**Who it is for**
- Grounds crews, nurseries and university field teams who move tools, soil and instruments where a van can't go. They service it themselves with hand tools.

**What it is**
- A four-wheel, radio-controlled electric cargo platform. We expect to sell 40 a year.

**Carrying and driving**
- 150 kg on a level area of at least 750 x 450 mm, no more than 400 mm above ground.
- 4 to 6 km/h. It turns on the spot on turf, and climbs and holds a firm 20° slope, loaded.
- Stops within 0.5 m on level ground. A 400 mm wide load resting against the front end stays aboard at 0.6 g.
- Two hours' loaded driving on turf per charge.
- 51.2 V supply, 3 kW rated drive.

**Size and surroundings**
- Passes a 1.1 m gate; fits a 1.55 m trailer bed; at most 220 kg empty.
- At least 130 mm ground clearance.
- IP54, up to 35 °C. Anything upright takes a 50 N side pull from branches.
- Lamps ahead, side markers, obstacle sensing ahead, satellite position.

**Must fit**
- Our stocked wheels: 19x7-8 tyres (484 mm diameter, 174 mm wide), 8x5 rims, four M10x1.25 studs on a 110 mm circle, 58 mm pilot.

**Safety and service**
- A stop control on each side; no single fault may defeat it (category 3, ISO 13849).
- Stops on radio loss, stays parked without power, and can still be pushed when dead.
- Battery and fuses reached without removing wheels.

**Cost and making**
- Build cost aim: €9,000, bought parts included.
- The maker is a small-vehicle firm with machining, fabrication, moulding and assembly shops, and regular suppliers of castings, forgings, extrusions, printed parts, coatings, rubber and electronics.

---

## What the load and the ground ask

I allow 190 kg for the rover, so it weighs 340 kg loaded, or 3,335 N.

- **Slope.** At 20°, 3,335 x sin 20° x 0.242 / 2 = 138 N m a side; rolling resistance on firm ground makes it about 145.
- **Turning on the spot.** The tyres scrub sideways. Each tyre's grip is split between driving and scrubbing: with a wheelbase of 900 mm and a track of 804, the driving share is 900 / 1,207 = 0.746. At friction 0.6 on turf, each side needs 0.6 x 3,335 / 2 x 0.746 x 0.242 = 181 N m. Turf's rolling resistance, a tenth of the weight, adds 0.1 x 3,335 / 2 x 0.242 = 40, which makes 221. Asphalt, at 0.8, asks about 240.
- **One wheel gripping alone.** If it carries half the weight at friction 0.8, it passes 1,668 x 0.8 x 0.242 = 323 N m.

Turning, not climbing, sizes the drive.

## Turning within a 1.1 m gate

1. **Steer by the speed difference of the sides.** A steered tyre swung 30° reaches 242 x sin 30° + 87 x cos 30° = 196 mm inward, against 87 when straight. Only 23 mm lie between tyre and hull, so each side would need 86 mm more. The width would grow from 978 to 1,150 mm. Rigid axles need no such room.

2. **One motor a side, with a chain to each wheel.** A motor at every wheel needs four gearboxes, brakes and controllers, and each must pass 323 N m alone. Two shared drives serve the cost aim.

3. **Ratios.** A 3,000 rpm, 1.5 kW servo motor drives a 25:1 right-angle gearbox, then 13:29 chain sprockets. The wheels turn at 54 rpm, or 4.9 km/h. The gearbox gives 110 N m rated and 220 at peak, so a side's wheels get 245 and 491; less 5% in the chains, 233 and 466. The controllers' 80 A limit keeps the peak at the gearbox's own limit.

4. **Brakes on the motors.** A 4.5 N m spring brake holds 4.5 x 25 x 29/13 = 251 N m a side. Handles on the tail release both brakes by cable, so a dead rover can be pushed.

## Keeping chains tight in both directions

5. **Sliding axles instead of idlers.** Either run of a chain may pull, so an idler would sit on the tight run half the time. Each axle slides 2 mm in and 10 out in level slots. At peak a chain pulls 220 / 0.0328 = 6.7 kN, against 22.2 kN breaking load for a 10B-1.

6. **Two bearings with the sprocket between them.** Each axle, 30 mm in 42CrMo4, runs in two flanged units. A wheel that carries half the weight loads the outer one with 2.8 kN, and scrubbing sideways at friction 0.8 adds 323 N m / 0.121 m = 2.7 kN. With 3.6 kN of chain pull at right angles it sees 6.6 kN, against about 11 kN static rating. Steel slides 12.7 mm thick clamp the bearings through the slots; an M6 screw draws each slide.

7. **Seals that travel.** A turned aluminium carrier holds the shaft seal and the outer bearing. Its 146 mm rim carries an O-ring that surrounds the slots at both ends of travel.

## One shell for dirt, drive and cargo

8. **A folded and welded steel hull.** A tube frame would need a separate watertight skin. Here 2.66 mm S235 sheet is both. At 40 a year, press or casting tools would not pay. Nose and tail rise at 45° from a belly at 155 mm.

9. **Aluminium decks on cross-tubes.** In steel the front deck would weigh 12.7 kg; in 3.04 mm aluminium it weighs 4.3. Four 31.75 mm tubes carry it. If one takes all 1,470 N at the middle of its 384 mm span, it sees 141 N m / 2,145 mm³ = 66 MPa.

10. **A front panel with a tube behind it, and eyes for straps.** At 0.6 g the cargo pushes with 883 N. From a 400 mm wide crate the 25.4 mm tube sees 79 N m / 1,295 mm³ = 61 MPa. A tall load could still tip over the low walls onto somebody. With 150 kg centred 500 mm up on a 400 mm foot, friction 0.8 at the tyres tips it with 588 N m, and its weight holds only 294. The other 294 take 1,470 N from two straps over its middle, or 368 N at each of four eyes. So eight eyes of 4.76 mm steel stand along the front deck's sides, under its M6 screws. At 500 N, plumb or up to 45° inward, an eye bends the hull's rim with at most 5.5 N m; over 40 mm of rim that is 5.5 N m / 47 mm³ = 117 MPa. Its upright stands 15.6 mm ahead of the screw, so it also twists the rim with 7.8 N m, or 83 MPa of shear; together they count as 185 MPa, against a yield of 235. Four eyes at 500 N press the load down with 2,000 N more. If one cross-tube takes that and the weight at its middle, it sees 333 N m / 2,145 mm³ = 155 MPa, against a yield of 170.

11. **Cargo forward, electronics aft.** The rear deck stands 30 mm higher, over the controllers and vehicle board. Its hatch locks by key, because the rear chains lie within reach.

## Heat in a closed box

12. **Filtered air.** At rated power I estimate that 1,310 W stay inside. Four tail fans move about 190 m³/h, which carries 63 W/K; the skin adds 12. That gives 17 K over ambient, or 52 °C on a 35 °C day. From 55 °C on the board the motors' current is lowered, so the board's own heat is still to be worked out. Air enters behind the side pods, and the battery lies ahead of the warm stream.

## Power and the stop circuit

13. **Battery.** A 50 Ah lithium iron phosphate pack holds 2,560 Wh. On turf, rolling resistance of 0.1 asks 455 W at the wheels, or about 820 W from the pack with fans and lamps. At 80% discharge that lasts 2.5 hours.

14. **Stops.** A button on each pod opens two channels of a safety relay. Separate outputs feed the contactor, the controllers' torque-off inputs and the brakes. Either of the first two removes the torque. Radio loss drops contactor and brakes.

15. **Cables.** Power runs down the centre, signals under the deck tubes. Pod leads hang in loops, so a pod can stand 200 mm off the hull while it is wired.

## How the pieces are made

- **Hull, decks, walls, pods, panels, pod brackets, lashing eyes:** laser-cut, most of them folded. Bends need reliefs, and seats for clinch nuts are drilled. Steel and outside aluminium are powder coated; the lashing eyes are zinc plated, as hooks would scrape a coat off.
- **Axles, drive shafts, hubs, seal carriers, antenna bases:** turned, then milled, drilled or broached. The carrier's two bores are cut in one chucking.
- **Deck tubes, corner brackets:** sawn and drilled in a jig.
- **Bearing slides, drive bearing plates:** laser-cut, then bored or drilled, and tapped.
- **Power plate:** milled phenolic laminate. **Busbars:** laser-cut copper.
- **Board and busbar covers:** printed in nylon powder, with no mould to pay for.
- **Gaskets:** cut from foam or rubber sheet.
- **Bought:** wheels, bearings, chains, sprockets, gearboxes, motors, battery, controllers, fans, lamps, sensors, switches, antennas.

## Assembly and service

1. Weld the hull, with a bar through each axle's slots to keep them in line; coat it.
2. Fit glands, fans and release handles.
3. Lower slides and sprockets into the chain cases, then slide the axles in.
4. Fit controllers, power plate, drives and chains; tension the chains.
5. Add battery, electronics tray, tray walls, bumper and lamps; lay the cables.
6. Fit deck tubes, decks and lashing eyes, wire and mount the pods, then panels, hubs and wheels.

For fuses, undo the front deck's twelve screws; the lashing eyes come off with eight of them. For the battery, take out the three tubes above it too.

## Check against the brief

- **150 kg:** met by calculation over the cross-tubes, 66 MPa against a yield of 170. Behind the last one a stiffener only hangs from the deck; the deck's bending at its ends is to be worked out, then tested with tight straps. **Cargo area:** met, about 835 x 524 mm between screw heads and lashing eyes, 355 mm high.
- **Speed:** met, 4.9 km/h. **Supply and power:** met, 51.2 V and 3 kW.
- **20° slope:** met in torque, 145 N m against 233 to climb, and 138 against the brakes' 251 to hold. **Turn on turf:** met for short turns, 221 N m against 466 at peak. Long ones aren't shown: the margin to the rated 233 is thin, so drag and grip are to be tested. If they ask more, the gearing must be shortened.
- **Stop in 0.5 m:** to be tested; about 0.2 m estimated on dry ground.
- **Load at the front end:** met by calculation, 61 MPa against 170.
- **Two hours:** not shown. They allow 1,024 W on average, and turns, which the 2.5 hours leave out, take up to 3,940. The share of turning is to be worked in, then tested.
- **Gate:** met, 978 mm. **Trailer:** met, 1,384 mm new and 1,404 with the axles fully out.
- **Mass:** the pieces add up to about 192 kg. Under 220, to be weighed.
- **Clearance:** met unloaded, 152 mm under the drain valves; the tyres may sag 22 mm under load, to be measured.
- **IP54, 35 °C, 50 N on antennas:** to be tested.
- **Lamps, markers, sensors, position:** fitted; range to be tested.
- **Stocked wheels:** met, with four M10x1.25 studs on 110 mm and a 58 mm pilot.
- **Stop on each side, radio loss:** provided; category 3 to be validated. **Parking, pushing when dead:** provided, to be tested.
- **Service access:** met.
- **€9,000:** not costed; quotes and shop hours must be added up before release. Two drives and tool-free sheet work serve it.

Trade-offs I accept: turning on asphalt slightly exceeds the rated torque, so it must be brief. Tensioning a chain means taking off a wheel and the deck. Water must stay below the air inlets at 196 mm.

Loads that stand free must be strapped down. On a slope or in a hard stop a tall one left loose can still tip over the low walls onto somebody. This stays open until the buyer says whether straps and the limits below suit the crews; if not, the walls must rise. Two cam-buckle straps must go with the rover, as a ratchet could pull an eye past 500 N; they aren't in the model yet. Free-standing loads with their centre more than 500 mm above the deck, or with a foot under 400 mm, aren't to be carried. Low toolboxes and pots may have a smaller foot if their centre is no higher than 0.6 of its width: 0.8 x 0.6 = 0.48 of the width is less than the half that holds them, so a hard stop can't tip them.

design.py (build123d, millimetres) builds the pieces and their assembly, and ends with product, the parts list, where each made piece names the folder of its shop programs. Its other words: bodies: what moves as one, the first standing still; joins: how the copies of a body hold; joints: a tree, each at 0 in the pose drawn; after: joints that move first; holds_by: the pair that keeps a setting, or hand, or load; stops: copies that meet at the end of a range; couples: gears, screws, belts and cables; rolls: how it runs on the floor; cables: drawn only; order: each copy with the way it comes from, and how far; show: about six seconds of the product at work; along: threaded on before the wire is fixed; carries: the load of its use; yearly: how many are made in a year; spec: the ratings, loads, sizes and flows of such a product; drives: what moves each axis; tools: tool points with their payload; unit: two parts of one bought reducer or screw. Part 1 of 5:

FILE: design.py
"""Four-wheel skid-steered electric cargo platform. The nose points to -y, the rover's left is +x."""

import math
from collections import defaultdict

from build123d import *


# ---------------------------------------------------------------- sizes
# Sheet gauges, each with its inside bend radius
HULL_T, HULL_R = 2.66, 3.2  # steel
WEB_T, WEB_R = 3.42, 3.5  # steel
ALU_T, ALU_R = 3.04, 4
SKIN_T, SKIN_R = 1.9, 2
GUARD_T, GUARD_R = 1.21, 1.5
PANEL_T = 4.76
CLEAR = {3: 3.4, 4: 4.5, 5: 5.5, 6: 6.6, 8: 9, 10: 11}  # clearance holes, ISO 273
WIDE_HOLE, SLOT_PLAY = 9, 3  # where a pattern spans the welded hull, M6 takes a wide hole under a flanged head, and M5 a slot
NUT_HOLE = {5: 6.4, 6: 8.7}  # drilled seats of self-clinching nuts
EDGE_BREAK = 0.5  # on turned pieces
SIDES = ENDS = (-1, 1)

# Wheels
TYRE_R, TYRE_W, LUGS = 242, 174, 24
WHEEL_X, AXLE_Y, AXLE_Z = 402, 450, TYRE_R
BEAD_R, RIM_W, RIM_R = 101.2, 127, 115  # 8 x 5 rim
STUD_PCD, STUD_SEAT_D, PILOT_D, DISC_T = 110, 12, 58, 3.5  # 4 x 110 ATV pattern

# Hull
HULL_X, NOSE_Y, BELLY_Z, CHIN_Z = 292, 654, 155, 280
RIM_Z, REAR_Z = 349, 379  # the rims under the front and the rear deck
BELLY_Y = NOSE_Y - (CHIN_Z - BELLY_Z)  # nose and tail rise at 45 degrees
INNER_X, FLOOR_Y, FLOOR_Z = HULL_X - HULL_T, BELLY_Y - HULL_T * math.tan(math.pi / 8), BELLY_Z + HULL_T
NOSE_IN_Y = HULL_T - NOSE_Y
RIM_X, NOSE_LIP_Y, TAIL_LIP_Y = 260, -610, 620  # inner edges of the rims
LIP_SCREW_X, LIP_SCREW_Y, LIP_TAB = 70, -583, 26  # tabs of the nose lip put the deck's screws behind the leaning panel
TAIL_NOTCH_X, TAIL_NOTCH_Y = 168, 628  # room for the hatch frame's weld
RISER = [(228, RIM_Z), (262, RIM_Z), (283, REAR_Z), (314, REAR_Z)]
RISER_SCREW_X = 275
RELIEF = 3  # bend reliefs; the hull's are welded shut and ground flush, but drawn open
WEB_X, WEB_Y, WEB_LIP_X = 212, 555, 178  # bearing wall
BEARER, BEARER_WALL, BEARER_R, BEARER_YS, BEARER_SCREW_X = 31.75, 2, 2.5, (-500, -320, -140, 30), 192
BEARER_L, BEARER_ACCESS_D, WEB_IN_X = 420, 16, WEB_X - WEB_T
RIB_Y, RIB_Z, RIB_T = 548, (202, 305), 4.76
PAD, PAD_T = 124, 6.35
LIGHTENING, LIGHTENING_Y = (120, 100), 325
DRAIN_D, DRAINS, LIMBER_D, LIMBER_Y = 12, [(0, -91), (-140, 345), (140, 345)], 16, 145
SERVICE, SERVICE_COVER, SERVICE_SCREWS = (224, 92), (254, 140), [(y, e * 60) for y in (-119, -48, 48, 119) for e in ENDS]
SERVICE_TAB = (26, 5)  # half width and height of the tabs for the bearing plate
COVER_FOAM_T, COVER_GAP, COVER_SLEEVE_D = 10, 7, 10
GLAND_Z, GLAND_D, GLAND_YS = 329, 16, {-1: (-32, -4, 24), 1: (-4, 24)}
GUTTER, GUTTER_Z = (26, 15, 336), 341  # width, lip and length of the gutter behind each pod
GUARD_Y, GUARD_L, GUARD_PITCH, GUARD_X = 269, 212, 180, 281
LUG_X, LUG_Z, TOW_LUG, TOW_HOLE = 275, 326, (36, 64, 7.94), 16  # tow lugs on the tail, next to the hull's sides

# Cooling. Air comes in behind the pods through four louvred filters, a fan in each bearing wall blows it over the motor, and four tail fans drive it out.
# At the rated 3000 W the pack gives 3940 W and the wheels get 2630, so 1310 W stay in the hull. Against 200 Pa of mats and louvres the tail fans move 190 m3/h (63 W/K);
# with the skin (12 W/K) the air leaves 17 K over ambient, and the battery lies ahead of it. From 55 C on the board, the processor lowers the motors' current
INLET, INLET_FRAME, INLET_Y = 92, 105, 58  # the usual cut-out of a cabinet filter, and its frame; two sit in each service cover
MOTOR_FAN, MOTOR_FAN_Y = (92, 25, 82.5), 205  # frame, depth, screw pitch
TAIL_FAN, TAIL_FAN_PITCH, TAIL_FAN_Z, FAN_WALL, FAN_GRILLE, FAN_MAT_T = (80, 38, 71.5), 88, 328, 2, (86, 12), 8
FINGER_GUARD = (1.6, 4, 4)  # wire, gap to ISO 13857, and height over the fan's intake

# Decks
GASKET_T, GASKET_GAP, SLEEVE_D = 4.5, 3, 14  # soft closed-cell EPDM sponge, 20 kPa when squeezed by a third, down to a sleeve on each screw
DECK_X, DECK_SCREW_X, DECK_SCREW_L = 291, 275, 14
FRONT_DECK_Z, REAR_DECK_Z = RIM_Z + GASKET_GAP, REAR_Z + GASKET_GAP
WEB_Z = FRONT_DECK_Z - BEARER  # the deck lies on its bearers
FRONT_DECK_Y, REAR_DECK_Y = (-652, 261), (284, 653)
GASKET_X, FRONT_GASKET_Y, REAR_GASKET_Y = 286, (-634, 252), (292, 646)
STIFFENER, STIFFENER_L, STIFFENER_YS = 25.4, 470, (212, 330)  # under the deck edges that have no screws
EYE_SCREWS = [(s * DECK_SCREW_X, y) for s in SIDES for y in range(-446, 239, 228)]  # these hold the lashing eyes too
NOSE_SCREWS = [(s * x, LIP_SCREW_Y) for s in SIDES for x in (LIP_SCREW_X, DECK_SCREW_X)]
FRONT_DECK_SCREWS = EYE_SCREWS + NOSE_SCREWS
EYE_T, EYE_R, EYE_W, EYE_FOOT, EYE_H, EYE_HOLE, EYE_HOLE_Z, EYE_SCREW_L = 4.76, 5, 26, (-18, 13), 32, 14, 19, 20  # for 500 N each
REAR_DECK_SCREWS = [(s * DECK_SCREW_X, y) for s in SIDES for y in (390, 560)] + [(s * 180, 634) for s in SIDES] + [(s * 265, 303) for s in SIDES]
REAR_TOP_Z = REAR_DECK_Z + ALU_T
HATCH_W, HATCH_L, HATCH_Y, HATCH_GAP = 294, 100, 560, 1
HATCH_FRAME, HATCH_CLEAR, HATCH_SEAL_W = (322, 118), (270, 84), 6
HINGE_X, HINGE_L, HINGE_LEAF, HINGE_T, KNUCKLE_D, HINGE_HOLES = 95, 30, 20, 1.2, 5, [(-9, 15), (9, 15)]
HINGE_Y, HINGE_Z = HATCH_Y - (HATCH_L + HATCH_GAP) / 2, REAR_TOP_Z + KNUCKLE_D / 2
LATCH_Y, LATCH_WING, LATCH_H, HATCH_OPEN = 580, 28, 14, 170.5
LOCK_D, LOCK_SLOT, LOCK_DEEP = 12, (7, 1.6), 12  # the rear chains lie within reach of the hatch, so it opens only by key
TONGUE_T, TONGUE_W, TONGUE_SQUARE, TONGUE_REACH = 2.66, 24, 8, 27
ANTENNA_X, ANTENNA_Y, ANTENNA_D, ANTENNA_TOP = 232, 466, 20, 672
BASE_D, BASE_T, BASE_H, BASE_PCD, BASE_THREAD = 68, 8, 24, 53, (16, 1.5)
BASE_GASKET_T, BASE_Z, SEALING_WASHER_T = 1, REAR_TOP_Z + 0.8, 0.8  # the rubber is squeezed by a fifth
DOME_AT = (240, 606)

# Tray walls, fenders and panels
WALL_X, WALL_FOOT_Z, WALL_Z, FENDER_Z, FENDER_X = HULL_X + ALU_T, 300, 477, 518, 426
FENDERS = [((-568, -230), (-516, -288)), ((280, 615), (338, 608))]  # y at the root, y at the tip
WALL_Y, WALL_DIP_Y = 648, (-227, 250)
WALL_SLOTS, WALL_SLOT_Z = [(-365, -207), (50, 208)], 362
WALL_SCREWS = [(e * y, 331) for e in ENDS for y in (255, 395, 540)] + [(628, 355)]
POD_NOTCH = (170, 347)  # the wall is cut away behind the pod
PANEL_Y, PANEL_Z, PANEL_LEAN, PANEL_X, PANEL_H = -637, 357.5, 17, 296, 117
PANEL_TUBE_V = 47  # a tube behind the front panel lets it stop the load: 60 MPa under 150 kg at 0.6 g
REAR_PANEL_Z, REAR_PANEL_H = 408, 84
ANGLE, ANGLE_T, ANGLE_L, ANGLE_PITCH = 31.75, 6.35, 68, 46  # corner brackets
ANGLE_PANEL_HOLE, ANGLE_WALL_HOLE, FRONT_ANGLE_V = 13, 21, 58
FRONT_PANEL = Plane((0, PANEL_Y, PANEL_Z), x_dir=(1, 0, 0), z_dir=(0, -math.cos(math.radians(PANEL_LEAN)), math.sin(math.radians(PANEL_LEAN))))
REAR_PANEL = Plane((0, WALL_Y + PANEL_T, REAR_PANEL_Z), x_dir=(-1, 0, 0), z_dir=(0, 1, 0))
PANELS = [(FRONT_PANEL, FRONT_ANGLE_V), (REAR_PANEL, REAR_PANEL_H / 2)]

# Bumper, lamps and skid plates
BUMPER_Z, BUMPER_FLAP_Y, FLAP_SCREW = (276, 352), -567, (-631, 313)
FLAP_SHIMS, SHIM_T = 2, 1  # each flap stands clear of its wall, and washers take up what coat, fold and hull width leave
BUMPER_SCREWS = [(s * 278, z) for s in SIDES for z in (291, 334)]
RAIL_SCREWS = [(x, 291) for x in (-145, 0, 145)]
LAMP_X, LAMP_Z, WINDOW, WINDOW_FALL = 165, 324, (150, 30), 7  # each window's top edge falls toward the middle
BUMPER_OPENING_X, BUMPER_OPENING_Z = (84, 272), (304, 343)  # lamp and sensor lie sunk in it
LAMP_BODY, LAMP_PITCH, LENS_RIM = (158, 38, 33), 80, 2
SONAR_X, SONAR_Z, SONAR_D = 258, 326, 18
SKID_X, SKID_V = 288, (4, 172)  # v runs up the slope from the belly
SKID_SCREWS = [(x, 163) for x in (-190, 0, 190)] + [(s * 272, v) for s in SIDES for v in (40, 140)]
SLOPES = {e: Plane((0, e * BELLY_Y, BELLY_Z), x_dir=(-e, 0, 0), z_dir=(0, e, -1)) for e in ENDS}

# Side pods
POD_X, POD_CREASE, POD_CHIN, POD_TOP_Y = 386, (212, 409), (175, 216), 272  # half length and height of the two folds
POD_TOP_BEND, POD_CHIN_BEND, POD_SLOPE_L, POD_UNDER_L = 54, 64, 108, 80
POD_SCREW_Y, POD_SCREW_ZS, POD_BRACKET_Y = 148, (233, 293), 132
POD_AIR_SLOT, POD_AIR_ROWS, POD_AIR_YS = (60, 14), (20, 44), (-108, -36, 36, 108)  # in the underside
SWITCH_DOWN, ISOLATOR_Y, STOP_Y, SWITCH_HOLE = 55, 77, 162, 22.3  # IEC 60947-5-1 panel hole
SWITCH_NOTCH = (3.2, 24.1)  # width of the standard's key notch, and the hole's height over it
ISOLATOR_PIN_D, ISOLATOR_PIN_PITCH = 5, 38  # two pins under the bezel take the isolator's 3 N m, with 80 N each
MARKER_Z, MARKER_PITCH, MARKER_LEAD_Y, REFLECTOR_Z = 371, 84, 22, 336

# Axles, x from the rover's middle
SHAFT_D, COLLAR_D, THREAD_D, THREAD_PITCH = 30, 38, 20, 1.5
BEARING_SEAT_D, HUB_SEAT_D = SHAFT_D - 0.01, SHAFT_D - 0.05  # g6, and e7 to leave room for the zinc
FLANGE_D, FLANGE_PCD, FLANGE_T, FLANGE_SPIGOT, UNIT_W, RING_W = 125, 100, 9.5, (80, 8), 32.2, 38.1  # piloted unit UCFC206 to JIS B 1559
CARRIER_D, CARRIER_T, CARRIER_RIM_T, CARRIER_SPIGOT, RECESS_DEEP = 146, 18, 7, (79.95, 6.5), 8.5  # its rim covers the hull's slots wherever the axle stands
TAKE_UP, SLOT_GUIDE, SLIDE_BORE = (-2, 10), 80.5, 80.2  # each axle slides in level slots: in to close its chain, out for 1.6% of wear
SLIDE, SLIDE_T, SLIDE_TAIL, SLIDE_EYE = 100, 12.7, (76, 32), (13, 56)  # the nut plate behind each bearing; reach and width of its tail; the hole that the draw screw ends in, and its place
SLOT_Y, SLOT_RUN, DRAW_D, DRAW_L = AXLE_Y + sum(TAKE_UP) / 2, TAKE_UP[1] - TAKE_UP[0], 6, 40
SEAL_D, SEAL_W, CARRIER_LIP_D, SEAL_LEAD = 47, 7, 40, 0.7  # lip seal 30 x 47 x 7 to DIN 3760
RING_D, RING_CORD, GROOVE_W, GROOVE_DEEP = 137.5, 2.5, 3.3, 1.9  # O-ring 135 x 2.5 at the rim, squeezed 24%
INSERT_END_X, COLLAR_X = WEB_IN_X - UNIT_W, HULL_X + CARRIER_T + UNIT_W
AXLE_STEP_X = INSERT_END_X + 2  # short of the bearing's end, so that the nut sets the end float
HUB_X, HUB_FACE_X, HUB_END_X, HUB_FLANGE_T, HUB_BOSS_D, HUB_LOBE_R = 350, 396, 402, 10, 48, 13
AXLE_IN_X, AXLE_SEAT_X, AXLE_OUT_X, SPLIT_PIN_X, SPLIT_PIN_D = 160, 400, 433, 424, 4
KEY_W, KEY_H, KEY_DEEP, KEYWAY_TOP = 8, 7, 4, 3.3  # DIN 6885 A
HUB_KEY_L, SPROCKET_KEY_L, GEARBOX_KEY_L, HUB_KEY_X = 45, 56, 80, 375
# Each sprocket and wheel hub has two opposite keys. Flank pressure at the rated and the peak torque: drive sprocket 31 and 61 MPa, gearbox (one key) 41 and 81.
# With a side's whole torque on one wheel, rated and at that tyre's grip of 323 N m: axle sprocket 62 and 82 MPa, wheel hub 74 and 97
DOG_D, DOG_L, DIMPLE_D, DIMPLE_DEEP = 5.5, 4, 5.6, 3.5  # an ISO 4028 M8 screw in a dimple keeps each sprocket in line

# Chain drive, ISO 606 10B-1
PITCH, ROLLER_D, TOOTH_W, LINKS = 15.875, 10.16, 9.1, 78
DRIVE_TEETH, AXLE_TEETH = 13, 29  # a new chain runs on these with 1.3 of slack; both runs are straight, as either pulls in its turn
CHAIN_X, ROWS_W, DRIVE_HUB_D, DRIVE_HUB_L, AXLE_HUB_D, AXLE_HUB_L = 250, 36.5, 47, 60, 56, 46  # the axle's hub just passes between the hull's rim and the wall
ROW_X = {e: CHAIN_X + e * (ROWS_W - TOOTH_W) / 2 for e in ENDS}  # the front chain runs inboard of the rear one
DRIVE_HUB_X = CHAIN_X + ROWS_W / 2 - DRIVE_HUB_L

# Gearboxes and motors
GEARBOX_X, GEARBOX_W, GEARBOX_H, GEARBOX_PCD, SPIGOT_D, RATIO = 150, 88, 120, 100, 70, 25
PAD_X = WEB_IN_X - PAD_T
DRIVE_D, HOLLOW_X, DRIVE_HEAD, DRIVE_STEP_X, DRIVE_END_X, GEARBOX_KEY_X, DRIVE_KEY_X = 25, (104, 200), (36, 5), 267, 288, 152, 237
JOURNAL_D, BALL_D, BALL_W, SUPPORT_T, END_WASHER_T = 20, 47, 14, 2, 4  # bearing 6204 to ISO 15, between two DIN 988 support washers and the end washer
BEARING_PLATE, BEARING_PLATE_SCREWS = (72, 118, 12.7), [(a * 16, b * 50) for a in SIDES for b in SIDES]
MOTOR_Y, MOTOR, MOTOR_PCD, MOTOR_SPIGOT, MOTOR_SHAFT = 100, 90, 100, 80, 19
STATOR_L, BRAKE_L, ENCODER_L, PHASE_RISE = 185, 50, 35, (-2, 9, 20)
LEVER_AT, LEVER_L, LEVER_W, ANCHOR_AT = STATOR_L + 38, 68, 10, STATOR_L + 74  # each brake's hand release, and the seat of its cable's sheath
RELEASE_X, RELEASE_Z, RELEASE_DEEP, RELEASE_TRAVEL, BOWDEN_D, BOWDEN_X = 208, AXLE_Z + LEVER_L, 36, 12, 5, 165  # its handle on the tail
RESET_AT, RESET_DEEP, PANEL_D = (-235, 355), 26, 16  # the stop circuit's reset button on the tail
PANEL_FLATS, PANEL_PLAY = 14, 0.3  # what is twisted by hand (latch, release handles) has two flats, and a hole to match

# Battery and electrics
BATTERY, BATTERY_Y, BATTERY_PAD_T = (270, 400, 148), -310, 3
STUD_HOLE, WASHER_T = 8, 1.6  # the hole clears the weld stud's flange
STRAP_W, STRAP_STUD_X, STRAP_YS = 30, 154, (-400, -220)
STRAP_PAD_L, STRAP_PAD_X, STRAP_PAD_T, STRAP_SQUEEZE = 60, 100, 12, 3.5  # firm sponge, 100 kPa: the four pads press with 670 N, and take up +-2 of height
BATTERY_Z = FLOOR_Z + SKIN_T + BATTERY_PAD_T
BATTERY_PORTS = {"plus": (-50, 270), "minus": (72, 270), "charge": (20, 270), "can": (82, 186)}
POWER_PLATE, POWER_Y, POWER_STUDS = (200, 450, 12.7), 150, [(s * 86, y) for s in SIDES for y in (-60, 360)]
POWER_Z, POWER_PLATE_R, NUT_SEAT_D, NUT_SEAT_T = FLOOR_Z + POWER_PLATE[2], 10, 19, 9.5
FUSE_AT, FUSE_POSTS, FUSE_PITCH = (-50, 28.5), 67, 100
AUX_FUSE_AT, AUX_FUSE_POSTS, AUX_FUSE_PITCH = (-70, 165), 24, 54
CONTACTOR_AT, CONTACTOR_POSTS, CONTACTOR_PITCH = (-14, 165), 28, 72
BUSBAR, BUSBAR_WAY, BUSBAR_PITCH, PLUS_Y, MINUS_Y, LUG_REACH, LUG_H = (164, 20, 6.35), 24, 120, 260, 320, 20, 24
INSULATOR_H, BAR_COVER, BAR_COVER_PITCH, BAR_COVER_FOOT = 20, (171, 86, 39), 72, 6
HEAT_PLATE, HEAT_Y, HEAT_STUDS = (352, 140, 6.35), 455, [(s * 166, y) for s in SIDES for y in (398, 512)]
CONTROLLER_X, CONTROLLER, CONTROLLER_PITCH = 82, (140, 120, 40), (124, 106)
TRAY_X, TRAY_Y, TRAY_Z, MOUNT_YS, MOUNT_H = 140, (400, 604), 272, (420, 540), 15
TRAY_LEG_W, TRAY_EDGE_H = 40, 20  # between its legs a key reaches the rear bearings' screws
GROMMET_AT, GROMMET_HOLE, GROMMET_BORE = (47.5, 588), 16, 12
TRAY_TOP_Z = TRAY_Z + SKIN_T
BOARD, BOARD_R, BOARD_Y, STANDOFF_H = (164, 90, 1.6), 3, 456, 8
BOARD_HOLES = [(x, y) for x in (-77, 77) for y in (-39, 39)] + [(0, -22), (0, 22)]
PLUG_SERIES = {"Micro-Fit 3.0": (3, 6.65, 4.4, 17.6), "Mini-Fit Jr": (4.2, 5.4, 5.4, 23.9)}  # pitch; length and width of one way; height, mated
PLUG_KINDS = {"Supply plug": ("Mini-Fit Jr", 2, 1), **{kind: ("Micro-Fit 3.0", rows, ways) for kind, rows, ways in (
    ("Board plug", 2, 1), ("Brake plug", 2, 2), ("CAN plug", 2, 3), ("Relay plug", 2, 4), ("Fan plug", 1, 2), ("Brake feed plug", 1, 3), ("Sonar plug", 1, 4), ("Radio plug", 1, 5), ("Dome plug", 1, 6))}}
PLUG_ROW = 36
PLUGS = {"fan": (7, "Fan plug"), "brake": (20, "Brake plug"), "lamp": (32, "Board plug"), "sonar": (47, "Sonar plug"), "marker": (63, "Board plug")}  # front row, each to both sides
REAR_PLUGS = {"supply": (-65, "Supply plug"), "right can": (-50, "CAN plug"), "tail fan": (-33, "Fan plug"), "relay": (-14, "Relay plug"), "brake feed": (3, "Brake feed plug"),
              "left can": (19, "CAN plug"), "radio": (38, "Radio plug"), "dome": (61, "Dome plug")}
COVER, COVER_WALL, COVER_SCREWS = (172, 98, 25), 2, [(s * 93, y) for s in SIDES for y in (-30, 30)]
COVER_ROOF, TIE_RAIL = (148, 61), (3, 42)  # the plugs stand free beside the roof, and their leads are tied to its rails
UNIT, UNIT_Y, UNIT_XS, UNIT_PITCH = (70, 58, 28), 560, {"Converter": -95, "Safety relay": 0, "Radio": 95}, 72
UNIT_SOCKETS = {"Converter": {"minus": (-22, -16), "plus": (-10, -16), "out": (22, 0)}, "Radio": {"board": (-22, 0), "right": (0, 20), "left": (22, 8)},
                "Safety relay": {"reset": (-24, -14), "board": (-8, -14), "coil": (8, -14), "brakes": (24, -14),
                                 "right torque": (-24, 14), "right stop": (-8, 14), "left stop": (8, 14), "left torque": (24, 14)}}
LOOM_Z, LOOM_PITCH, OVER_Z = 312, 7, 345  # cables under the deck bearers, and over the electronics tray
POD_LOOM_X, POD_CLIP_YS = 260, (175, 345)  # the leads to the stop buttons and markers, on the rear chain guards

X, Y, Z = Vector(1, 0, 0), Vector(0, 1, 0), Vector(0, 0, 1)
UP = (Align.CENTER, Align.CENTER, Align.MIN)
CUT = Mode.SUBTRACT


# ---------------------------------------------------------------- features
def square(pitch):
    return [(a * pitch / 2, b * pitch / 2) for a in SIDES for b in SIDES]


def ring_of(pcd, count, start=0):
    return [(pcd / 2 * math.cos(a), pcd / 2 * math.sin(a)) for a in (math.radians(start + 360 * k / count) for k in range(count))]


def both_sides(half):
    """A closed outline from its half at +x."""
    return half + [(-x, y) for x, y in half[::-1]]


def pegs(points, way, d, length, mode=Mode.ADD):
    with Locations(*[Plane(Vector(p), z_dir=way) for p in points]):
        Cylinder(d / 2, length, align=UP, mode=mode)


def holes(points, way, d, depth):
    pegs(points, way, d, depth, CUT)


def slots(points, way, along, d, depth):
    with BuildSketch(*[Plane(Vector(p), x_dir=along, z_dir=way) for p in points]) as s:
        SlotOverall(d + SLOT_PLAY, d)
    extrude(s.sketch, amount=depth, dir=way, mode=CUT)


def slab(width, length, z0, z1, r=0, at=(0, 0), mode=Mode.ADD, plane=Plane.XY):
    with BuildSketch(plane.offset(z0)) as s:
        with Locations(at):
            RectangleRounded(width, length, r) if r else Rectangle(width, length)
    extrude(s.sketch, amount=z1 - z0, dir=plane.z_dir, mode=mode)


def turned(profile, mode=Mode.ADD):
    """Revolves (radius, z) points about z."""
    with BuildSketch(Plane.XZ) as s:
        Polygon(*profile, align=None)
    revolve(s.sketch, Axis.Z, mode=mode)


def hexagon(flats, z0, z1, mode=Mode.ADD):
    with BuildSketch(Plane.XY.offset(z0)) as s:
        RegularPolygon(flats / 2, 6, major_radius=False)
    extrude(s.sketch, amount=z1 - z0, mode=mode)


def round_corners(sketch, points, r):
    fillet([sketch.vertices().sort_by_distance((*p, 0))[0] for p in points], r)


def section(plane, corners, t, r):
    """The section of a folded sheet: the corners of one face, with the metal to their left."""
    face = [Vector(p) for p in corners]
    ways = [(b - a).normalized() for a, b in zip(face, face[1:])]
    left = [Z.cross(w) for w in ways]
    back = [p + (a + b) * (t / (1 + a.dot(b))) for p, a, b in zip(face, left[:1] + left, left + left[-1:])]
    with BuildSketch(plane) as s:
        Polygon(*face, *back[::-1], align=None)
        for p, q, a, b in zip(face[1:], back[1:], ways, ways[1:]):
            outer, inner = (p, q) if a.cross(b).Z > 0 else (q, p)
            round_corners(s, [(outer.X, outer.Y)], r + t)
            round_corners(s, [(inner.X, inner.Y)], r)
    return s.sketch


def bend(plane, a, b, angle, t, r):
    """Folds the edge from a to b of a sheet that lies on plane, to its left; a positive angle folds toward the plane's z.
    Gives the plane of the flange: x away from the bend, y along it from a."""
    start, end = plane.from_local_coords(a), plane.from_local_coords(b)
    along = (end - start).normalized()
    out = along.cross(plane.z_dir)
    axis = Axis(start + plane.z_dir * (t + r if angle > 0 else -r), -along if angle > 0 else along)
    with BuildSketch(Plane(start, x_dir=along, z_dir=out)) as edge:
        Rectangle((end - start).length, t, align=Align.MIN)
    revolve(edge.sketch, axis, abs(angle))
    turn = lambda v: v.rotate(Axis((0, 0, 0), axis.direction), abs(angle))
    return Plane(axis.position + turn(start - axis.position), x_dir=turn(out), z_dir=turn(plane.z_dir))


def flange(plane, outline, t, rounded=(), r=3):
    with BuildSketch(plane) as s:
        Polygon(*outline, align=None)
        if rounded:
            round_corners(s, [outline[k] for k in rounded], r)
    extrude(s.sketch, amount=t, dir=plane.z_dir)


def keyseats(z, length, shaft_d, sides=SIDES):
    for s in sides:
        with BuildSketch(Plane((s * (shaft_d / 2 - KEY_DEEP), 0, z), x_dir=Z, z_dir=s * X)) as slot:
            SlotOverall(length, KEY_W)
        extrude(slot.sketch, amount=KEY_H, mode=CUT)


def keyways(bore, z0, z1, sides=SIDES):
    top = bore / 2 + KEYWAY_TOP
    for s in sides:
        slab(top, KEY_W, z0, z1, at=(s * top / 2, 0), mode=CUT)


def flatted_holes(points, way, depth):
    """Panel holes with two flats, which face along x."""
    with BuildSketch(*[Plane(Vector(p), x_dir=X, z_dir=way) for p in points]) as s:
        Circle((PANEL_D + PANEL_PLAY) / 2)
        Rectangle(PANEL_FLATS + PANEL_PLAY, 2 * PANEL_D, mode=Mode.INTERSECT)
    extrude(s.sketch, amount=depth, dir=way, mode=CUT)


def panel_flats(length):
    for s in SIDES:
        slab(PANEL_D, PANEL_D, -length, 0, at=(s * (PANEL_FLATS + PANEL_D) / 2, 0), mode=CUT)


def nut_holes(nuts):
    """nuts: (thread, the way they stand from the sheet, points on that face)."""
    for d, way, points in nuts:
        holes(points, -way, NUT_HOLE[d], HULL_T)


def axle_slots(plane, depth):
    """The wide slot guides a bearing's spigot, and its four screws slide beside it."""
    with BuildSketch(plane) as s:
        with Locations(*[(e * SLOT_Y, AXLE_Z) for e in ENDS]):
            SlotCenterToCenter(SLOT_RUN, SLOT_GUIDE)
            with Locations(*FLANGE_HOLES):
                SlotCenterToCenter(SLOT_RUN, CLEAR[10])
    extrude(s.sketch, amount=depth, dir=plane.z_dir, mode=CUT)


def on_side(points, x):
    return [(x, y, z) for y, z in points]


def on_level(points, z, about=(0, 0)):
    return [(about[0] + x, about[1] + y, z) for x, y in points]


def on_tail(points, y=NOSE_Y, about=(0, 0)):
    return [(about[0] + x, y, about[1] + z) for x, z in points]


def about_axis(points, y):
    return [(y + a, AXLE_Z + b) for a, b in points]


def bracket_holes(plane, v):
    """(y, z) of the screws that hold a panel's corner brackets to the tray wall."""
    return [tuple(plane.from_local_coords((0, v + k * ANGLE_PITCH / 2, -PANEL_T - ANGLE_WALL_HOLE)))[1:] for k in SIDES]


def panel_holes(v):
    return [(s * (HULL_X - ANGLE_PANEL_HOLE), v + k * ANGLE_PITCH / 2) for s in SIDES for k in SIDES]


def pod_slope(s, y):
    """A seat on the pod's slope: z out of the pod, x down the slope."""
    lean = math.radians(POD_TOP_BEND)
    down = Vector(s * math.sin(lean), 0, -math.cos(lean))
    return Plane(Vector(s * POD_X, y, POD_CREASE[1]) - down * SWITCH_DOWN, x_dir=down, z_dir=(s * math.cos(lean), 0, math.sin(lean)))


def nose_openings():
    """Lamp windows and sensor holes."""
    w, h = WINDOW[0] / 2, WINDOW[1] / 2
    with BuildSketch(Plane.XZ.offset(NOSE_Y)) as windows:
        for s in SIDES:
            Polygon(*[(s * (LAMP_X + a), LAMP_Z + b) for a, b in ((-w, -h), (w, -h), (w, h), (-w, h - WINDOW_FALL))][::s], align=None)
        fillet(windows.vertices(), 4)
    extrude(windows.sketch, amount=HULL_T, dir=Y, mode=CUT)
    holes([(s * SONAR_X, -NOSE_Y, SONAR_Z) for s in SIDES], Y, SONAR_D + 0.5, HULL_T)


def service_opening(plane, depth, tab, margin=0):
    """Two tabs of this height reach into it; a negative height cuts back instead."""
    w, h = SERVICE[0] / 2, SERVICE[1] / 2 + margin
    root, tip = SERVICE_TAB[0] + SERVICE_TAB[1], SERVICE_TAB[0]
    with BuildSketch(plane) as s:
        Polygon(*both_sides([(tip, tab - h), (root, -h), (w, -h), (w, h), (root, h), (tip, h - tab)]), align=None)
        round_corners(s, [(e * w, k * h) for e in ENDS for k in SIDES], 12)
    extrude(s.sketch, amount=depth, dir=plane.z_dir, mode=CUT)


# ---------------------------------------------------------------- hull
HULL_OUTLINE = [(-NOSE_Y, RIM_Z), (-NOSE_Y, CHIN_Z), (-BELLY_Y, BELLY_Z), (BELLY_Y, BELLY_Z), (NOSE_Y, CHIN_Z), (NOSE_Y, REAR_Z)]
STRAP_STUDS = [(s * STRAP_STUD_X, y) for s in SIDES for y in STRAP_YS]
FLOOR_STUDS = STRAP_STUDS + POWER_STUDS + HEAT_STUDS
FLANGE_HOLES = ring_of(FLANGE_PCD, 4, 45)
TAIL_FANS = [((k - 1.5) * TAIL_FAN_PITCH, TAIL_FAN_Z) for k in range(4)]
TAIL_FAN_SCREWS = [(x + a, z + b) for x, z in TAIL_FANS for a, b in square(TAIL_FAN[2])]
RELEASE_SEATS = [(s * RELEASE_X, RELEASE_Z) for s in SIDES]
RISER_FOOT, RISER_HEAD = (Vector(0, *q) for q in RISER[1:3])
RISER_FACE = Plane((RISER_FOOT + RISER_HEAD) / 2, x_dir=X, z_dir=X.cross(RISER_HEAD - RISER_FOOT))
riser_screws = lambda z: [RISER_FACE.from_local_coords((s * RISER_SCREW_X, 0, z)) for s in SIDES]  # they blank two fixing points for a payload

# Screws from outside end in closed clinch nuts, so that no thread leaks
DECK_NUTS = on_level(FRONT_DECK_SCREWS, RIM_Z - HULL_T) + on_level(REAR_DECK_SCREWS, REAR_Z - HULL_T)
LIP_NUTS = [q for q in DECK_NUTS if abs(q[0]) < RIM_X]
CROSS_NUTS = [q for q in DECK_NUTS if RISER[0][0] < q[1] < RISER[-1][0]]
FLOOR_NUTS = [(5, Y, [(x, NOSE_IN_Y, z) for x, z in BUMPER_SCREWS]), (6, -Z, LIP_NUTS),
              *[(5, -slope.z_dir, [slope.from_local_coords((*q, -HULL_T)) for q in SKID_SCREWS]) for slope in SLOPES.values()]]
RISER_NUTS = [(6, -Z, CROSS_NUTS), (5, -RISER_FACE.z_dir, riser_screws(-HULL_T))]
SIDE_NUTS = {s: [(6, -Z, [q for q in DECK_NUTS if q[0] == s * DECK_SCREW_X and q not in CROSS_NUTS]), (5, -s * X, on_side([FLAP_SCREW], s * INNER_X)),
                 (6, -s * X, on_side(WALL_SCREWS + about_axis(SERVICE_SCREWS, 0), s * INNER_X))] for s in SIDES}
GUARD_YS = [e * GUARD_Y + k * GUARD_PITCH / 2 for e in ENDS for k in SIDES]


def make_hull_floor():
    with BuildPart() as p:
        extrude(section(Plane.YZ, [(NOSE_LIP_Y, RIM_Z), *HULL_OUTLINE, (TAIL_LIP_Y, REAR_Z)], HULL_T, HULL_R), amount=INNER_X, both=True)
        with BuildSketch(Plane.XY.offset(RIM_Z)) as tabs:
            with Locations(*[(s * LIP_SCREW_X, NOSE_LIP_Y) for s in SIDES]):
                Rectangle(LIP_TAB, LIP_SCREW_Y + LIP_TAB / 2 - NOSE_LIP_Y, align=(Align.CENTER, Align.MIN))
            fillet(tabs.vertices().group_by(Axis.Y)[-1], 10)
        extrude(amount=-HULL_T)
        slab(2 * TAIL_NOTCH_X, 2 * (TAIL_NOTCH_Y - TAIL_LIP_Y), REAR_Z - HULL_T, REAR_Z, 4, (0, TAIL_LIP_Y), CUT)
        nose_openings()
        holes(on_level(DRAINS, BELLY_Z), Z, DRAIN_D, HULL_T)
        holes(on_tail(TAIL_FANS), -Y, TAIL_FAN[0] - 2 * FAN_WALL, HULL_T)
        holes(on_tail(TAIL_FAN_SCREWS), -Y, CLEAR[4], HULL_T)
        holes(on_tail([RESET_AT]), -Y, PANEL_D + PANEL_PLAY, HULL_T)
        flatted_holes(on_tail(RELEASE_SEATS), -Y, HULL_T)
        holes([(x, -NOSE_Y, z) for x, z in RAIL_SCREWS], Y, CLEAR[5], HULL_T)
        nut_holes(FLOOR_NUTS)
    return p.part


def hull_side(s):
    plane, drop = Plane.YZ.offset(INNER_X), HULL_T + HULL_R
    rims = [(TAIL_LIP_Y - RELIEF, RISER[-1][0] + RELIEF, REAR_Z), (RISER[0][0] - RELIEF, NOSE_LIP_Y + RELIEF, RIM_Z)]

    def under_rim(a, b, z):
        low = z - drop - RELIEF
        return [(a + RELIEF, z), (a + RELIEF, low), (a, low), (a, z - drop), (b, z - drop), (b, low), (b - RELIEF, low), (b - RELIEF, z)]

    with BuildPart() as p:
        with BuildSketch(plane) as side:
            Polygon(*HULL_OUTLINE, *under_rim(*rims[0]), RISER[2], RISER[1], *under_rim(*rims[1]), align=None)
            round_corners(side, [*HULL_OUTLINE, RISER[2]], drop)
        extrude(amount=HULL_T, dir=X)
        for a, b, z in rims:
            reach = HULL_X - drop - RIM_X
            flange(bend(plane, (a, z - drop), (b, z - drop), -90, HULL_T, HULL_R), [(0, 0), (reach, 0), (reach, a - b), (0, a - b)], HULL_T, (1, 2), 2)
        through = lambda points, d: holes(on_side(points, INNER_X), X, d, HULL_T)
        axle_slots(plane, HULL_T)
        service_opening(Plane((INNER_X, 0, AXLE_Z), x_dir=Y, z_dir=X), HULL_T, SERVICE_TAB[1])
        through(about_axis(BEARING_PLATE_SCREWS, 0), CLEAR[8] + 1)  # the plate finds its place by the shaft
        through([(y, GLAND_Z) for y in GLAND_YS[s]], GLAND_D + 0.3)
        nut_holes(SIDE_NUTS[1])
        if s < 0:
            mirror(about=Plane.YZ, mode=Mode.REPLACE)
    return p.part


def make_left_hull_side():
    return hull_side(1)


def make_right_hull_side():
    return hull_side(-1)


def make_deck_riser():
    with BuildPart() as p:
        extrude(section(Plane.YZ, RISER[::-1], HULL_T, HULL_R), amount=INNER_X, both=True)
        nut_holes(RISER_NUTS)
    return p.part


def make_bearing_wall():
    plane, top = Plane.YZ.offset(WEB_IN_X), WEB_Z - WEB_T - WEB_R
    with BuildPart() as p:
        with BuildSketch(plane) as wall:
            Polygon(*both_sides([(FLOOR_Y, FLOOR_Z), (WEB_Y, FLOOR_Z + WEB_Y - FLOOR_Y), (WEB_Y, top)]), align=None)
            round_corners(wall, [(e * FLOOR_Y, FLOOR_Z) for e in ENDS], 2 * HULL_R)
            with Locations(*about_axis(ring_of(GEARBOX_PCD, 4, 45), 0)):
                Circle(CLEAR[10] / 2, mode=CUT)
            with Locations((0, AXLE_Z)):
                Circle(GEARBOX_PCD / 2 - 9, mode=CUT)
            with Locations(*[(e * MOTOR_FAN_Y, AXLE_Z) for e in ENDS]):
                Circle(MOTOR_FAN[0] / 2 - FAN_WALL, mode=CUT)
                with Locations(*square(MOTOR_FAN[2])):
                    Circle(CLEAR[4] / 2, mode=CUT)
            with Locations(*[(e * LIGHTENING_Y, AXLE_Z - 6) for e in ENDS]):
                RectangleRounded(*LIGHTENING, 25, mode=CUT)
            with Locations(*[(e * LIMBER_Y, FLOOR_Z) for e in ENDS]):  # the chain case drains through these
                Circle(LIMBER_D / 2, mode=CUT)
        extrude(amount=WEB_T, dir=X)
        axle_slots(plane, WEB_T)
        reach = WEB_IN_X - WEB_R - WEB_LIP_X
        flange(bend(plane, (WEB_Y, top), (-WEB_Y, top), -90, WEB_T, WEB_R), [(0, 0), (reach, 0), (reach, 2 * WEB_Y), (0, 2 * WEB_Y)], WEB_T, (1, 2))
        both_ways = [e * y for e in ENDS for y in BEARER_YS + MOUNT_YS]  # one wall serves both sides
        holes([(BEARER_SCREW_X, y, WEB_Z) for y in both_ways + GUARD_YS], -Z, NUT_HOLE[6], WEB_T)
    return p.part


SLIDE_XS = (WEB_X + SLIDE_T / 2, INNER_X - SLIDE_T / 2)


def make_hull_rib():  # ties the bearing wall to the hull side beside each axle, and holds its draw screws
    with BuildPart() as p:
        slab(INNER_X - WEB_X, RIB_Z[1] - RIB_Z[0], -RIB_T / 2, RIB_T / 2, at=(0, sum(RIB_Z) / 2 - AXLE_Z))
        holes([(x - (WEB_X + INNER_X) / 2, 0, -RIB_T / 2) for x in SLIDE_XS], Z, CLEAR[DRAW_D], RIB_T)
    return p.part


def make_bearing_slide():  # a bearing's spigot sits in its bore, and the bearing's screws clamp the hull's sheet between the two
    half, (reach, width), (eye_d, eye_at) = SLIDE / 2, SLIDE_TAIL, SLIDE_EYE
    with BuildPart() as p:
        with BuildSketch() as plate:
            RectangleRounded(SLIDE, SLIDE, 15)
            Rectangle(reach, width, align=(Align.MIN, Align.CENTER))
            round_corners(plate, [(x, k * width / 2) for x in (half, reach) for k in SIDES], 5)
            Circle(SLIDE_BORE / 2, mode=CUT)
            with Locations((eye_at, 0)):
                Circle(eye_d / 2, mode=CUT)
        extrude(amount=SLIDE_T / 2, both=True)
        holes(on_level(FLANGE_HOLES, -SLIDE_T / 2), Z, 10, SLIDE_T)
        holes([(reach, 0, 0)], -X, DRAW_D, reach - eye_at)
    return p.part


def make_drain_gutter():  # it takes what runs off the deck behind the pod, and spills it at its ends, beyond the pod brackets and the air inlets
    width, lip, length = GUTTER
    with BuildPart() as p:
        extrude(section(Plane.XZ, [(0, 0), (width, 0), (width, lip)], SKIN_T, SKIN_R), amount=length / 2, both=True)
    return p.part


def make_tow_lug():
    reach, foot, t = TOW_LUG
    with BuildPart() as p:
        with BuildSketch() as lug:
            Polygon((0, -foot / 2), (reach, -TOW_HOLE), (reach, TOW_HOLE), (0, foot / 2), align=None)
            fillet(lug.vertices().group_by(Axis.X)[-1], 14)
            with Locations((reach / 2, 0)):
                Circle(TOW_HOLE / 2, mode=CUT)
        extrude(amount=t / 2, both=True)
    return p.part


def make_gearbox_pad():
    with BuildPart() as p:
        pegs([(0, 0, 0)], Z, PAD, PAD_T)
        holes([(0, 0, 0)], Z, SPIGOT_D + 0.4, PAD_T)
        holes(on_level(ring_of(GEARBOX_PCD, 4, 45), 0), Z, CLEAR[10], PAD_T)
    return p.part


def make_pod_bracket():
    reach, pitch = POD_X - SKIN_T - HULL_X, POD_SCREW_ZS[1] - POD_SCREW_ZS[0]
    offset = POD_SCREW_Y - POD_BRACKET_Y
    with BuildPart() as p:
        extrude(section(Plane.XY, [(0, 0), (reach, 0), (reach, offset + 11)], HULL_T, HULL_R), amount=pitch / 2 + 11, both=True)
        holes([(reach, offset, k * pitch / 2) for k in SIDES], -X, NUT_HOLE[5], HULL_T)
    return p.part


def square_tube(size, length):
    with BuildSketch(Plane.YZ) as s:
        RectangleRounded(size, size, BEARER_R)
        RectangleRounded(size - 2 * BEARER_WALL, size - 2 * BEARER_WALL, BEARER_R - BEARER_WALL, mode=CUT)
    extrude(s.sketch, amount=length / 2, both=True)


def make_deck_stiffener():
    with BuildPart() as p:
        square_tube(STIFFENER, STIFFENER_L)
    return p.part


def make_deck_bearer():
    with BuildPart() as p:
        square_tube(BEARER, BEARER_L)
        seats = [(s * BEARER_SCREW_X, 0, BEARER / 2) for s in SIDES]
        holes(seats, -Z, WIDE_HOLE, BEARER)
        holes(seats, -Z, BEARER_ACCESS_D, BEARER_WALL)
    return p.part


def make_service_cover():
    with BuildPart() as p:
        slab(*SERVICE_COVER, 0, ALU_T, 10)
        holes(on_level(SERVICE_SCREWS, 0), Z, CLEAR[6], ALU_T)
        for e in ENDS:
            slab(INLET, INLET, 0, ALU_T, 2, (e * INLET_Y, 0), CUT)
    return p.part


def make_service_gasket():
    with BuildPart() as p:
        slab(*SERVICE_COVER, 0, COVER_FOAM_T, 10)
        service_opening(Plane.XY, COVER_FOAM_T, -10, 2)  # clear of the inlets and of the bearing plate's screws
        holes(on_level(SERVICE_SCREWS, 0), Z, COVER_SLEEVE_D, COVER_FOAM_T)
    return p.part


def make_chain_guard():
    edge, tab = GUARD_X - GUARD_T - GUARD_R, BEARER_SCREW_X - 10
    with BuildPart() as p:
        with BuildSketch():
            Polygon((WEB_X + 1, -GUARD_L / 2), (edge, -GUARD_L / 2), (edge, GUARD_L / 2), (WEB_X + 1, GUARD_L / 2), align=None)
            with Locations(*[(tab, k * GUARD_PITCH / 2) for k in SIDES]):
                RectangleRounded(50, 30, 4, align=(Align.MIN, Align.CENTER))
        extrude(amount=GUARD_T)
        flange(bend(Plane.XY, (edge, -GUARD_L / 2), (edge, GUARD_L / 2), -90, GUARD_T, GUARD_R), [(0, 0), (8, 0), (8, GUARD_L), (0, GUARD_L)], GUARD_T)
        holes([(BEARER_SCREW_X, k * GUARD_PITCH / 2, 0) for k in SIDES], Z, CLEAR[6], GUARD_T)
    return p.part


# ---------------------------------------------------------------- decks
def deck_plate(span, screws):
    slab(2 * DECK_X, span[1] - span[0], 0, ALU_T, 3, (0, sum(span) / 2))
    holes(on_level(screws, 0), Z, WIDE_HOLE, ALU_T)


def deck_gasket(outside, inside):
    slab(2 * GASKET_X, outside[1] - outside[0], 0, GASKET_T, 3, (0, sum(outside) / 2))
    slab(2 * RIM_X, inside[1] - inside[0], 0, GASKET_T, 8, (0, sum(inside) / 2), CUT)


def make_front_deck():
    with BuildPart() as p:
        deck_plate(FRONT_DECK_Y, FRONT_DECK_SCREWS)
    return p.part


def make_lashing_eye():  # the tray wall beside it keeps it from turning
    front, back = EYE_FOOT
    with BuildPart() as p:
        extrude(section(Plane.YZ, [(front, EYE_H), (front, 0), (back, 0)], EYE_T, EYE_R), amount=EYE_W / 2, both=True)
        fillet(p.edges().filter_by(Axis.Y).group_by(Axis.Z)[-1], 10)
        holes([(0, 0, 0)], Z, CLEAR[6], EYE_T)
        holes([(0, front, EYE_HOLE_Z)], Y, EYE_HOLE, EYE_T)
    return p.part


def make_front_gasket():
    ear = LIP_SCREW_Y + LIP_TAB / 2 - FRONT_GASKET_Y[0]
    with BuildPart() as p:
        deck_gasket(FRONT_GASKET_Y, (NOSE_LIP_Y, RISER[0][0]))
        for s in SIDES:
            slab(LIP_TAB, ear, 0, GASKET_T, 10, (s * LIP_SCREW_X, FRONT_GASKET_Y[0] + ear / 2))
        holes(on_level(FRONT_DECK_SCREWS, 0), Z, SLEEVE_D, GASKET_T)
    return p.part


BASE_HOLES = ring_of(BASE_PCD, 3, 90)


def make_rear_deck():
    with BuildPart() as p:
        deck_plate(REAR_DECK_Y, REAR_DECK_SCREWS)
        slab(HATCH_W + 2 * HATCH_GAP, HATCH_L + 2 * HATCH_GAP, 0, ALU_T, 5, (0, HATCH_Y), CUT)
        holes([(s * HINGE_X + a, HINGE_Y - b, 0) for s in SIDES for a, b in HINGE_HOLES], Z, CLEAR[3], ALU_T)
        holes([(s * ANTENNA_X, ANTENNA_Y, 0) for s in SIDES], Z, 17, ALU_T)
        holes([q for s in SIDES for q in on_level(BASE_HOLES, 0, (s * ANTENNA_X, ANTENNA_Y))], Z, CLEAR[4], ALU_T)
        holes([(*DOME_AT, 0)], Z, 12.5, ALU_T)
    return p.part


def make_rear_gasket():
    with BuildPart() as p:
        deck_gasket(REAR_GASKET_Y, (RISER[-1][0], TAIL_LIP_Y + 1))
        slab(2 * TAIL_NOTCH_X, 2 * (TAIL_NOTCH_Y - TAIL_LIP_Y), 0, GASKET_T, 4, (0, TAIL_LIP_Y + 1), CUT)
        holes(on_level(REAR_DECK_SCREWS, 0), Z, SLEEVE_D, GASKET_T)
    return p.part


def make_hatch():  # of steel, stiff enough to squeeze its gasket from one latch
    with BuildPart() as p:
        slab(HATCH_W, HATCH_L, 0, ALU_T, 4, (0, HATCH_Y))
        holes([(s * HINGE_X + a, HINGE_Y + b, 0) for s in SIDES for a, b in HINGE_HOLES], Z, CLEAR[3], ALU_T)
        flatted_holes([(0, LATCH_Y, 0)], Z, ALU_T)
    return p.part


def frame_of(outside, inside, t):
    with BuildPart() as p:
        slab(*outside, 0, t, 5)
        slab(*inside, 0, t, 4, mode=CUT)
    return p.part


def make_hatch_shim():  # it sinks the frame by the gasket's squeezed thickness
    return frame_of(HATCH_FRAME, (HATCH_W + 2 * HATCH_GAP, HATCH_L + 2 * HATCH_GAP), ALU_T)


def make_hatch_frame():
    return frame_of(HATCH_FRAME, HATCH_CLEAR, ALU_T)


def make_hatch_gasket():  # squeezed, it presses with 90 N, half of that on the latch
    return frame_of([size + 2 * HATCH_SEAL_W for size in HATCH_CLEAR], HATCH_CLEAR, GASKET_T)


BASE_PROFILE = [(BASE_D / 2 - EDGE_BREAK, 0), (BASE_D / 2, EDGE_BREAK), (BASE_D / 2, BASE_T - 1), (BASE_D / 2 - 1, BASE_T), (22, BASE_T), (13, BASE_H)]

def make_antenna_base():
    with BuildPart() as p:
        r = BASE_THREAD[0] / 2
        turned([(r, 0), *BASE_PROFILE, (r + EDGE_BREAK, BASE_H), (r, BASE_H - EDGE_BREAK)])  # M16 x 1.5 for the antenna's bulkhead stub
        holes(on_level(BASE_HOLES, 0), Z, CLEAR[4], BASE_T)
    return p.part


def make_antenna_gasket():
    with BuildPart() as p:
        pegs([(0, 0, 0)], Z, BASE_D - 1, BASE_GASKET_T)
        holes([(0, 0, 0)], Z, BASE_THREAD[0] + 1, BASE_GASKET_T)
        holes(on_level(BASE_HOLES, 0), Z, CLEAR[4], BASE_GASKET_T)
    return p.part


# ---------------------------------------------------------------- tray walls, panels, bumper and pods
def tray_wall(s):
    plane, top = Plane.YZ.offset(HULL_X), FENDER_Z - ALU_T - ALU_R
    behind = lambda v: tuple(FRONT_PANEL.from_local_coords((0, v, -PANEL_T)))[1:]
    (front, _), (rear, _) = FENDERS
    foot = [(-WALL_Y, WALL_FOOT_Z), (-POD_NOTCH[0], WALL_FOOT_Z), (-POD_NOTCH[0], POD_NOTCH[1]), POD_NOTCH, (POD_NOTCH[0], WALL_FOOT_Z), (WALL_Y, WALL_FOOT_Z)]
    dip = [(WALL_DIP_Y[1], WALL_Z), (WALL_DIP_Y[0], WALL_Z)]
    with BuildPart() as p:
        with BuildSketch(plane) as wall:
            Polygon(*foot, (WALL_Y, REAR_PANEL_Z + REAR_PANEL_H), (rear[1], top), (rear[0], top), *dip, (front[1], top), (front[0], top),
                    behind(PANEL_H), behind(-5), (-WALL_Y, behind(-5)[1]), align=None)
            round_corners(wall, foot + dip, 4)
            for a, b in WALL_SLOTS:  # the deck drains through these
                with Locations(((a + b) / 2, WALL_SLOT_Z)):
                    SlotOverall(b - a, 10, mode=CUT)
            with Locations(*[(e * SLOT_Y, AXLE_Z) for e in ENDS]):  # it clears the seal carriers
                SlotCenterToCenter(SLOT_RUN, CARRIER_D + 5, mode=CUT)
        extrude(amount=ALU_T, dir=X)
        reach = FENDER_X - WALL_X - ALU_R
        for (a, b), (c, d) in FENDERS:
            flange(bend(plane, (b, top), (a, top), 90, ALU_T, ALU_R), [(0, 0), (reach, b - d), (reach, b - c), (0, b - a)], ALU_T, (1, 2))
        holes(on_side(WALL_SCREWS, HULL_X), X, CLEAR[6], ALU_T)
        holes(on_side([FLAP_SCREW] + [q for panel in PANELS for q in bracket_holes(*panel)], HULL_X), X, CLEAR[5], ALU_T)
        if s < 0:
            mirror(about=Plane.YZ, mode=Mode.REPLACE)
    return p.part


def make_left_tray_wall():
    return tray_wall(1)


def make_right_tray_wall():
    return tray_wall(-1)


def make_front_panel():
    half = [(91, 9.5), (102, 0), (283, 0), (PANEL_X, 18), (PANEL_X, PANEL_H), (164, 100), (131, 72)]
    slot = [(148, 67), (184, 70), (197, 82), (274, 93), (282, 101), (172, 86)]
    with BuildPart() as p:
        with BuildSketch() as panel:
            Polygon(*both_sides(half), align=None)
            fillet(panel.vertices(), 2)
            Polygon(*slot, align=None, mode=CUT)
            Polygon(*[(-x, v) for x, v in slot[::-1]], align=None, mode=CUT)
        extrude(amount=-PANEL_T)
        slots(on_level(panel_holes(FRONT_ANGLE_V), 0), -Z, X, CLEAR[5], PANEL_T)
    return p.part


def make_rear_panel():
    half = [(170, 8), (178, 0), (283, 0), (PANEL_X, 10), (PANEL_X, REAR_PANEL_H), (129, REAR_PANEL_H), (120, REAR_PANEL_H - 8)]
    with BuildPart() as p:
        with BuildSketch() as panel:
            Polygon(*both_sides(half), align=None)
            fillet(panel.vertices(), 2)
        extrude(amount=-PANEL_T)
        slots(on_level(panel_holes(REAR_PANEL_H / 2), 0), -Z, X, CLEAR[5], PANEL_T)
    return p.part


def make_corner_bracket():
    """The leg along x lies on the panel, and is tapped; the leg along y is bolted to the wall, with its nuts in the tray."""
    with BuildPart() as p:
        with BuildSketch():
            Polygon((0, 0), (ANGLE, 0), (ANGLE, ANGLE_T), (ANGLE_T, ANGLE_T), (ANGLE_T, ANGLE), (0, ANGLE), align=None)
        extrude(amount=ANGLE_L / 2, both=True)
        holes([(ANGLE_PANEL_HOLE, 0, k * ANGLE_PITCH / 2) for k in SIDES], Y, 5, ANGLE_T)
        holes([(0, ANGLE_WALL_HOLE, k * ANGLE_PITCH / 2) for k in SIDES], X, CLEAR[5], ANGLE_T)
    return p.part


FLAP_X = WALL_X + FLAP_SHIMS * SHIM_T + HULL_T


def make_bumper():
    x, y = FLAP_X, -NOSE_Y - HULL_T
    with BuildPart() as p:
        extrude(section(Plane.XY.offset(BUMPER_Z[0]), [(-x, BUMPER_FLAP_Y), (-x, y), (x, y), (x, BUMPER_FLAP_Y)], HULL_T, HULL_R), amount=BUMPER_Z[1] - BUMPER_Z[0], dir=Z)
        (inner, outer), (low, high) = BUMPER_OPENING_X, BUMPER_OPENING_Z
        for s in SIDES:
            slab(outer - inner, high - low, NOSE_Y, -y, 4, (s * (inner + outer) / 2, (low + high) / 2), CUT, Plane.XZ)
        holes([(a, y, z) for a, z in BUMPER_SCREWS + RAIL_SCREWS], Y, CLEAR[5], HULL_T)
        slots([(-x, *FLAP_SCREW)], X, Y, CLEAR[5], 2 * x)
    return p.part


LAMP_FACE_Y = NOSE_IN_Y + GASKET_GAP
LAMP_BACK_Y = LAMP_FACE_Y + LAMP_BODY[2]
LAMP_SCREWS = [(s * LAMP_X + k * LAMP_PITCH / 2, LAMP_Z + 2) for s in SIDES for k in SIDES]
RAIL_NUTS = [(5, Y, [(x, NOSE_IN_Y + HULL_T, z) for x, z in RAIL_SCREWS])]
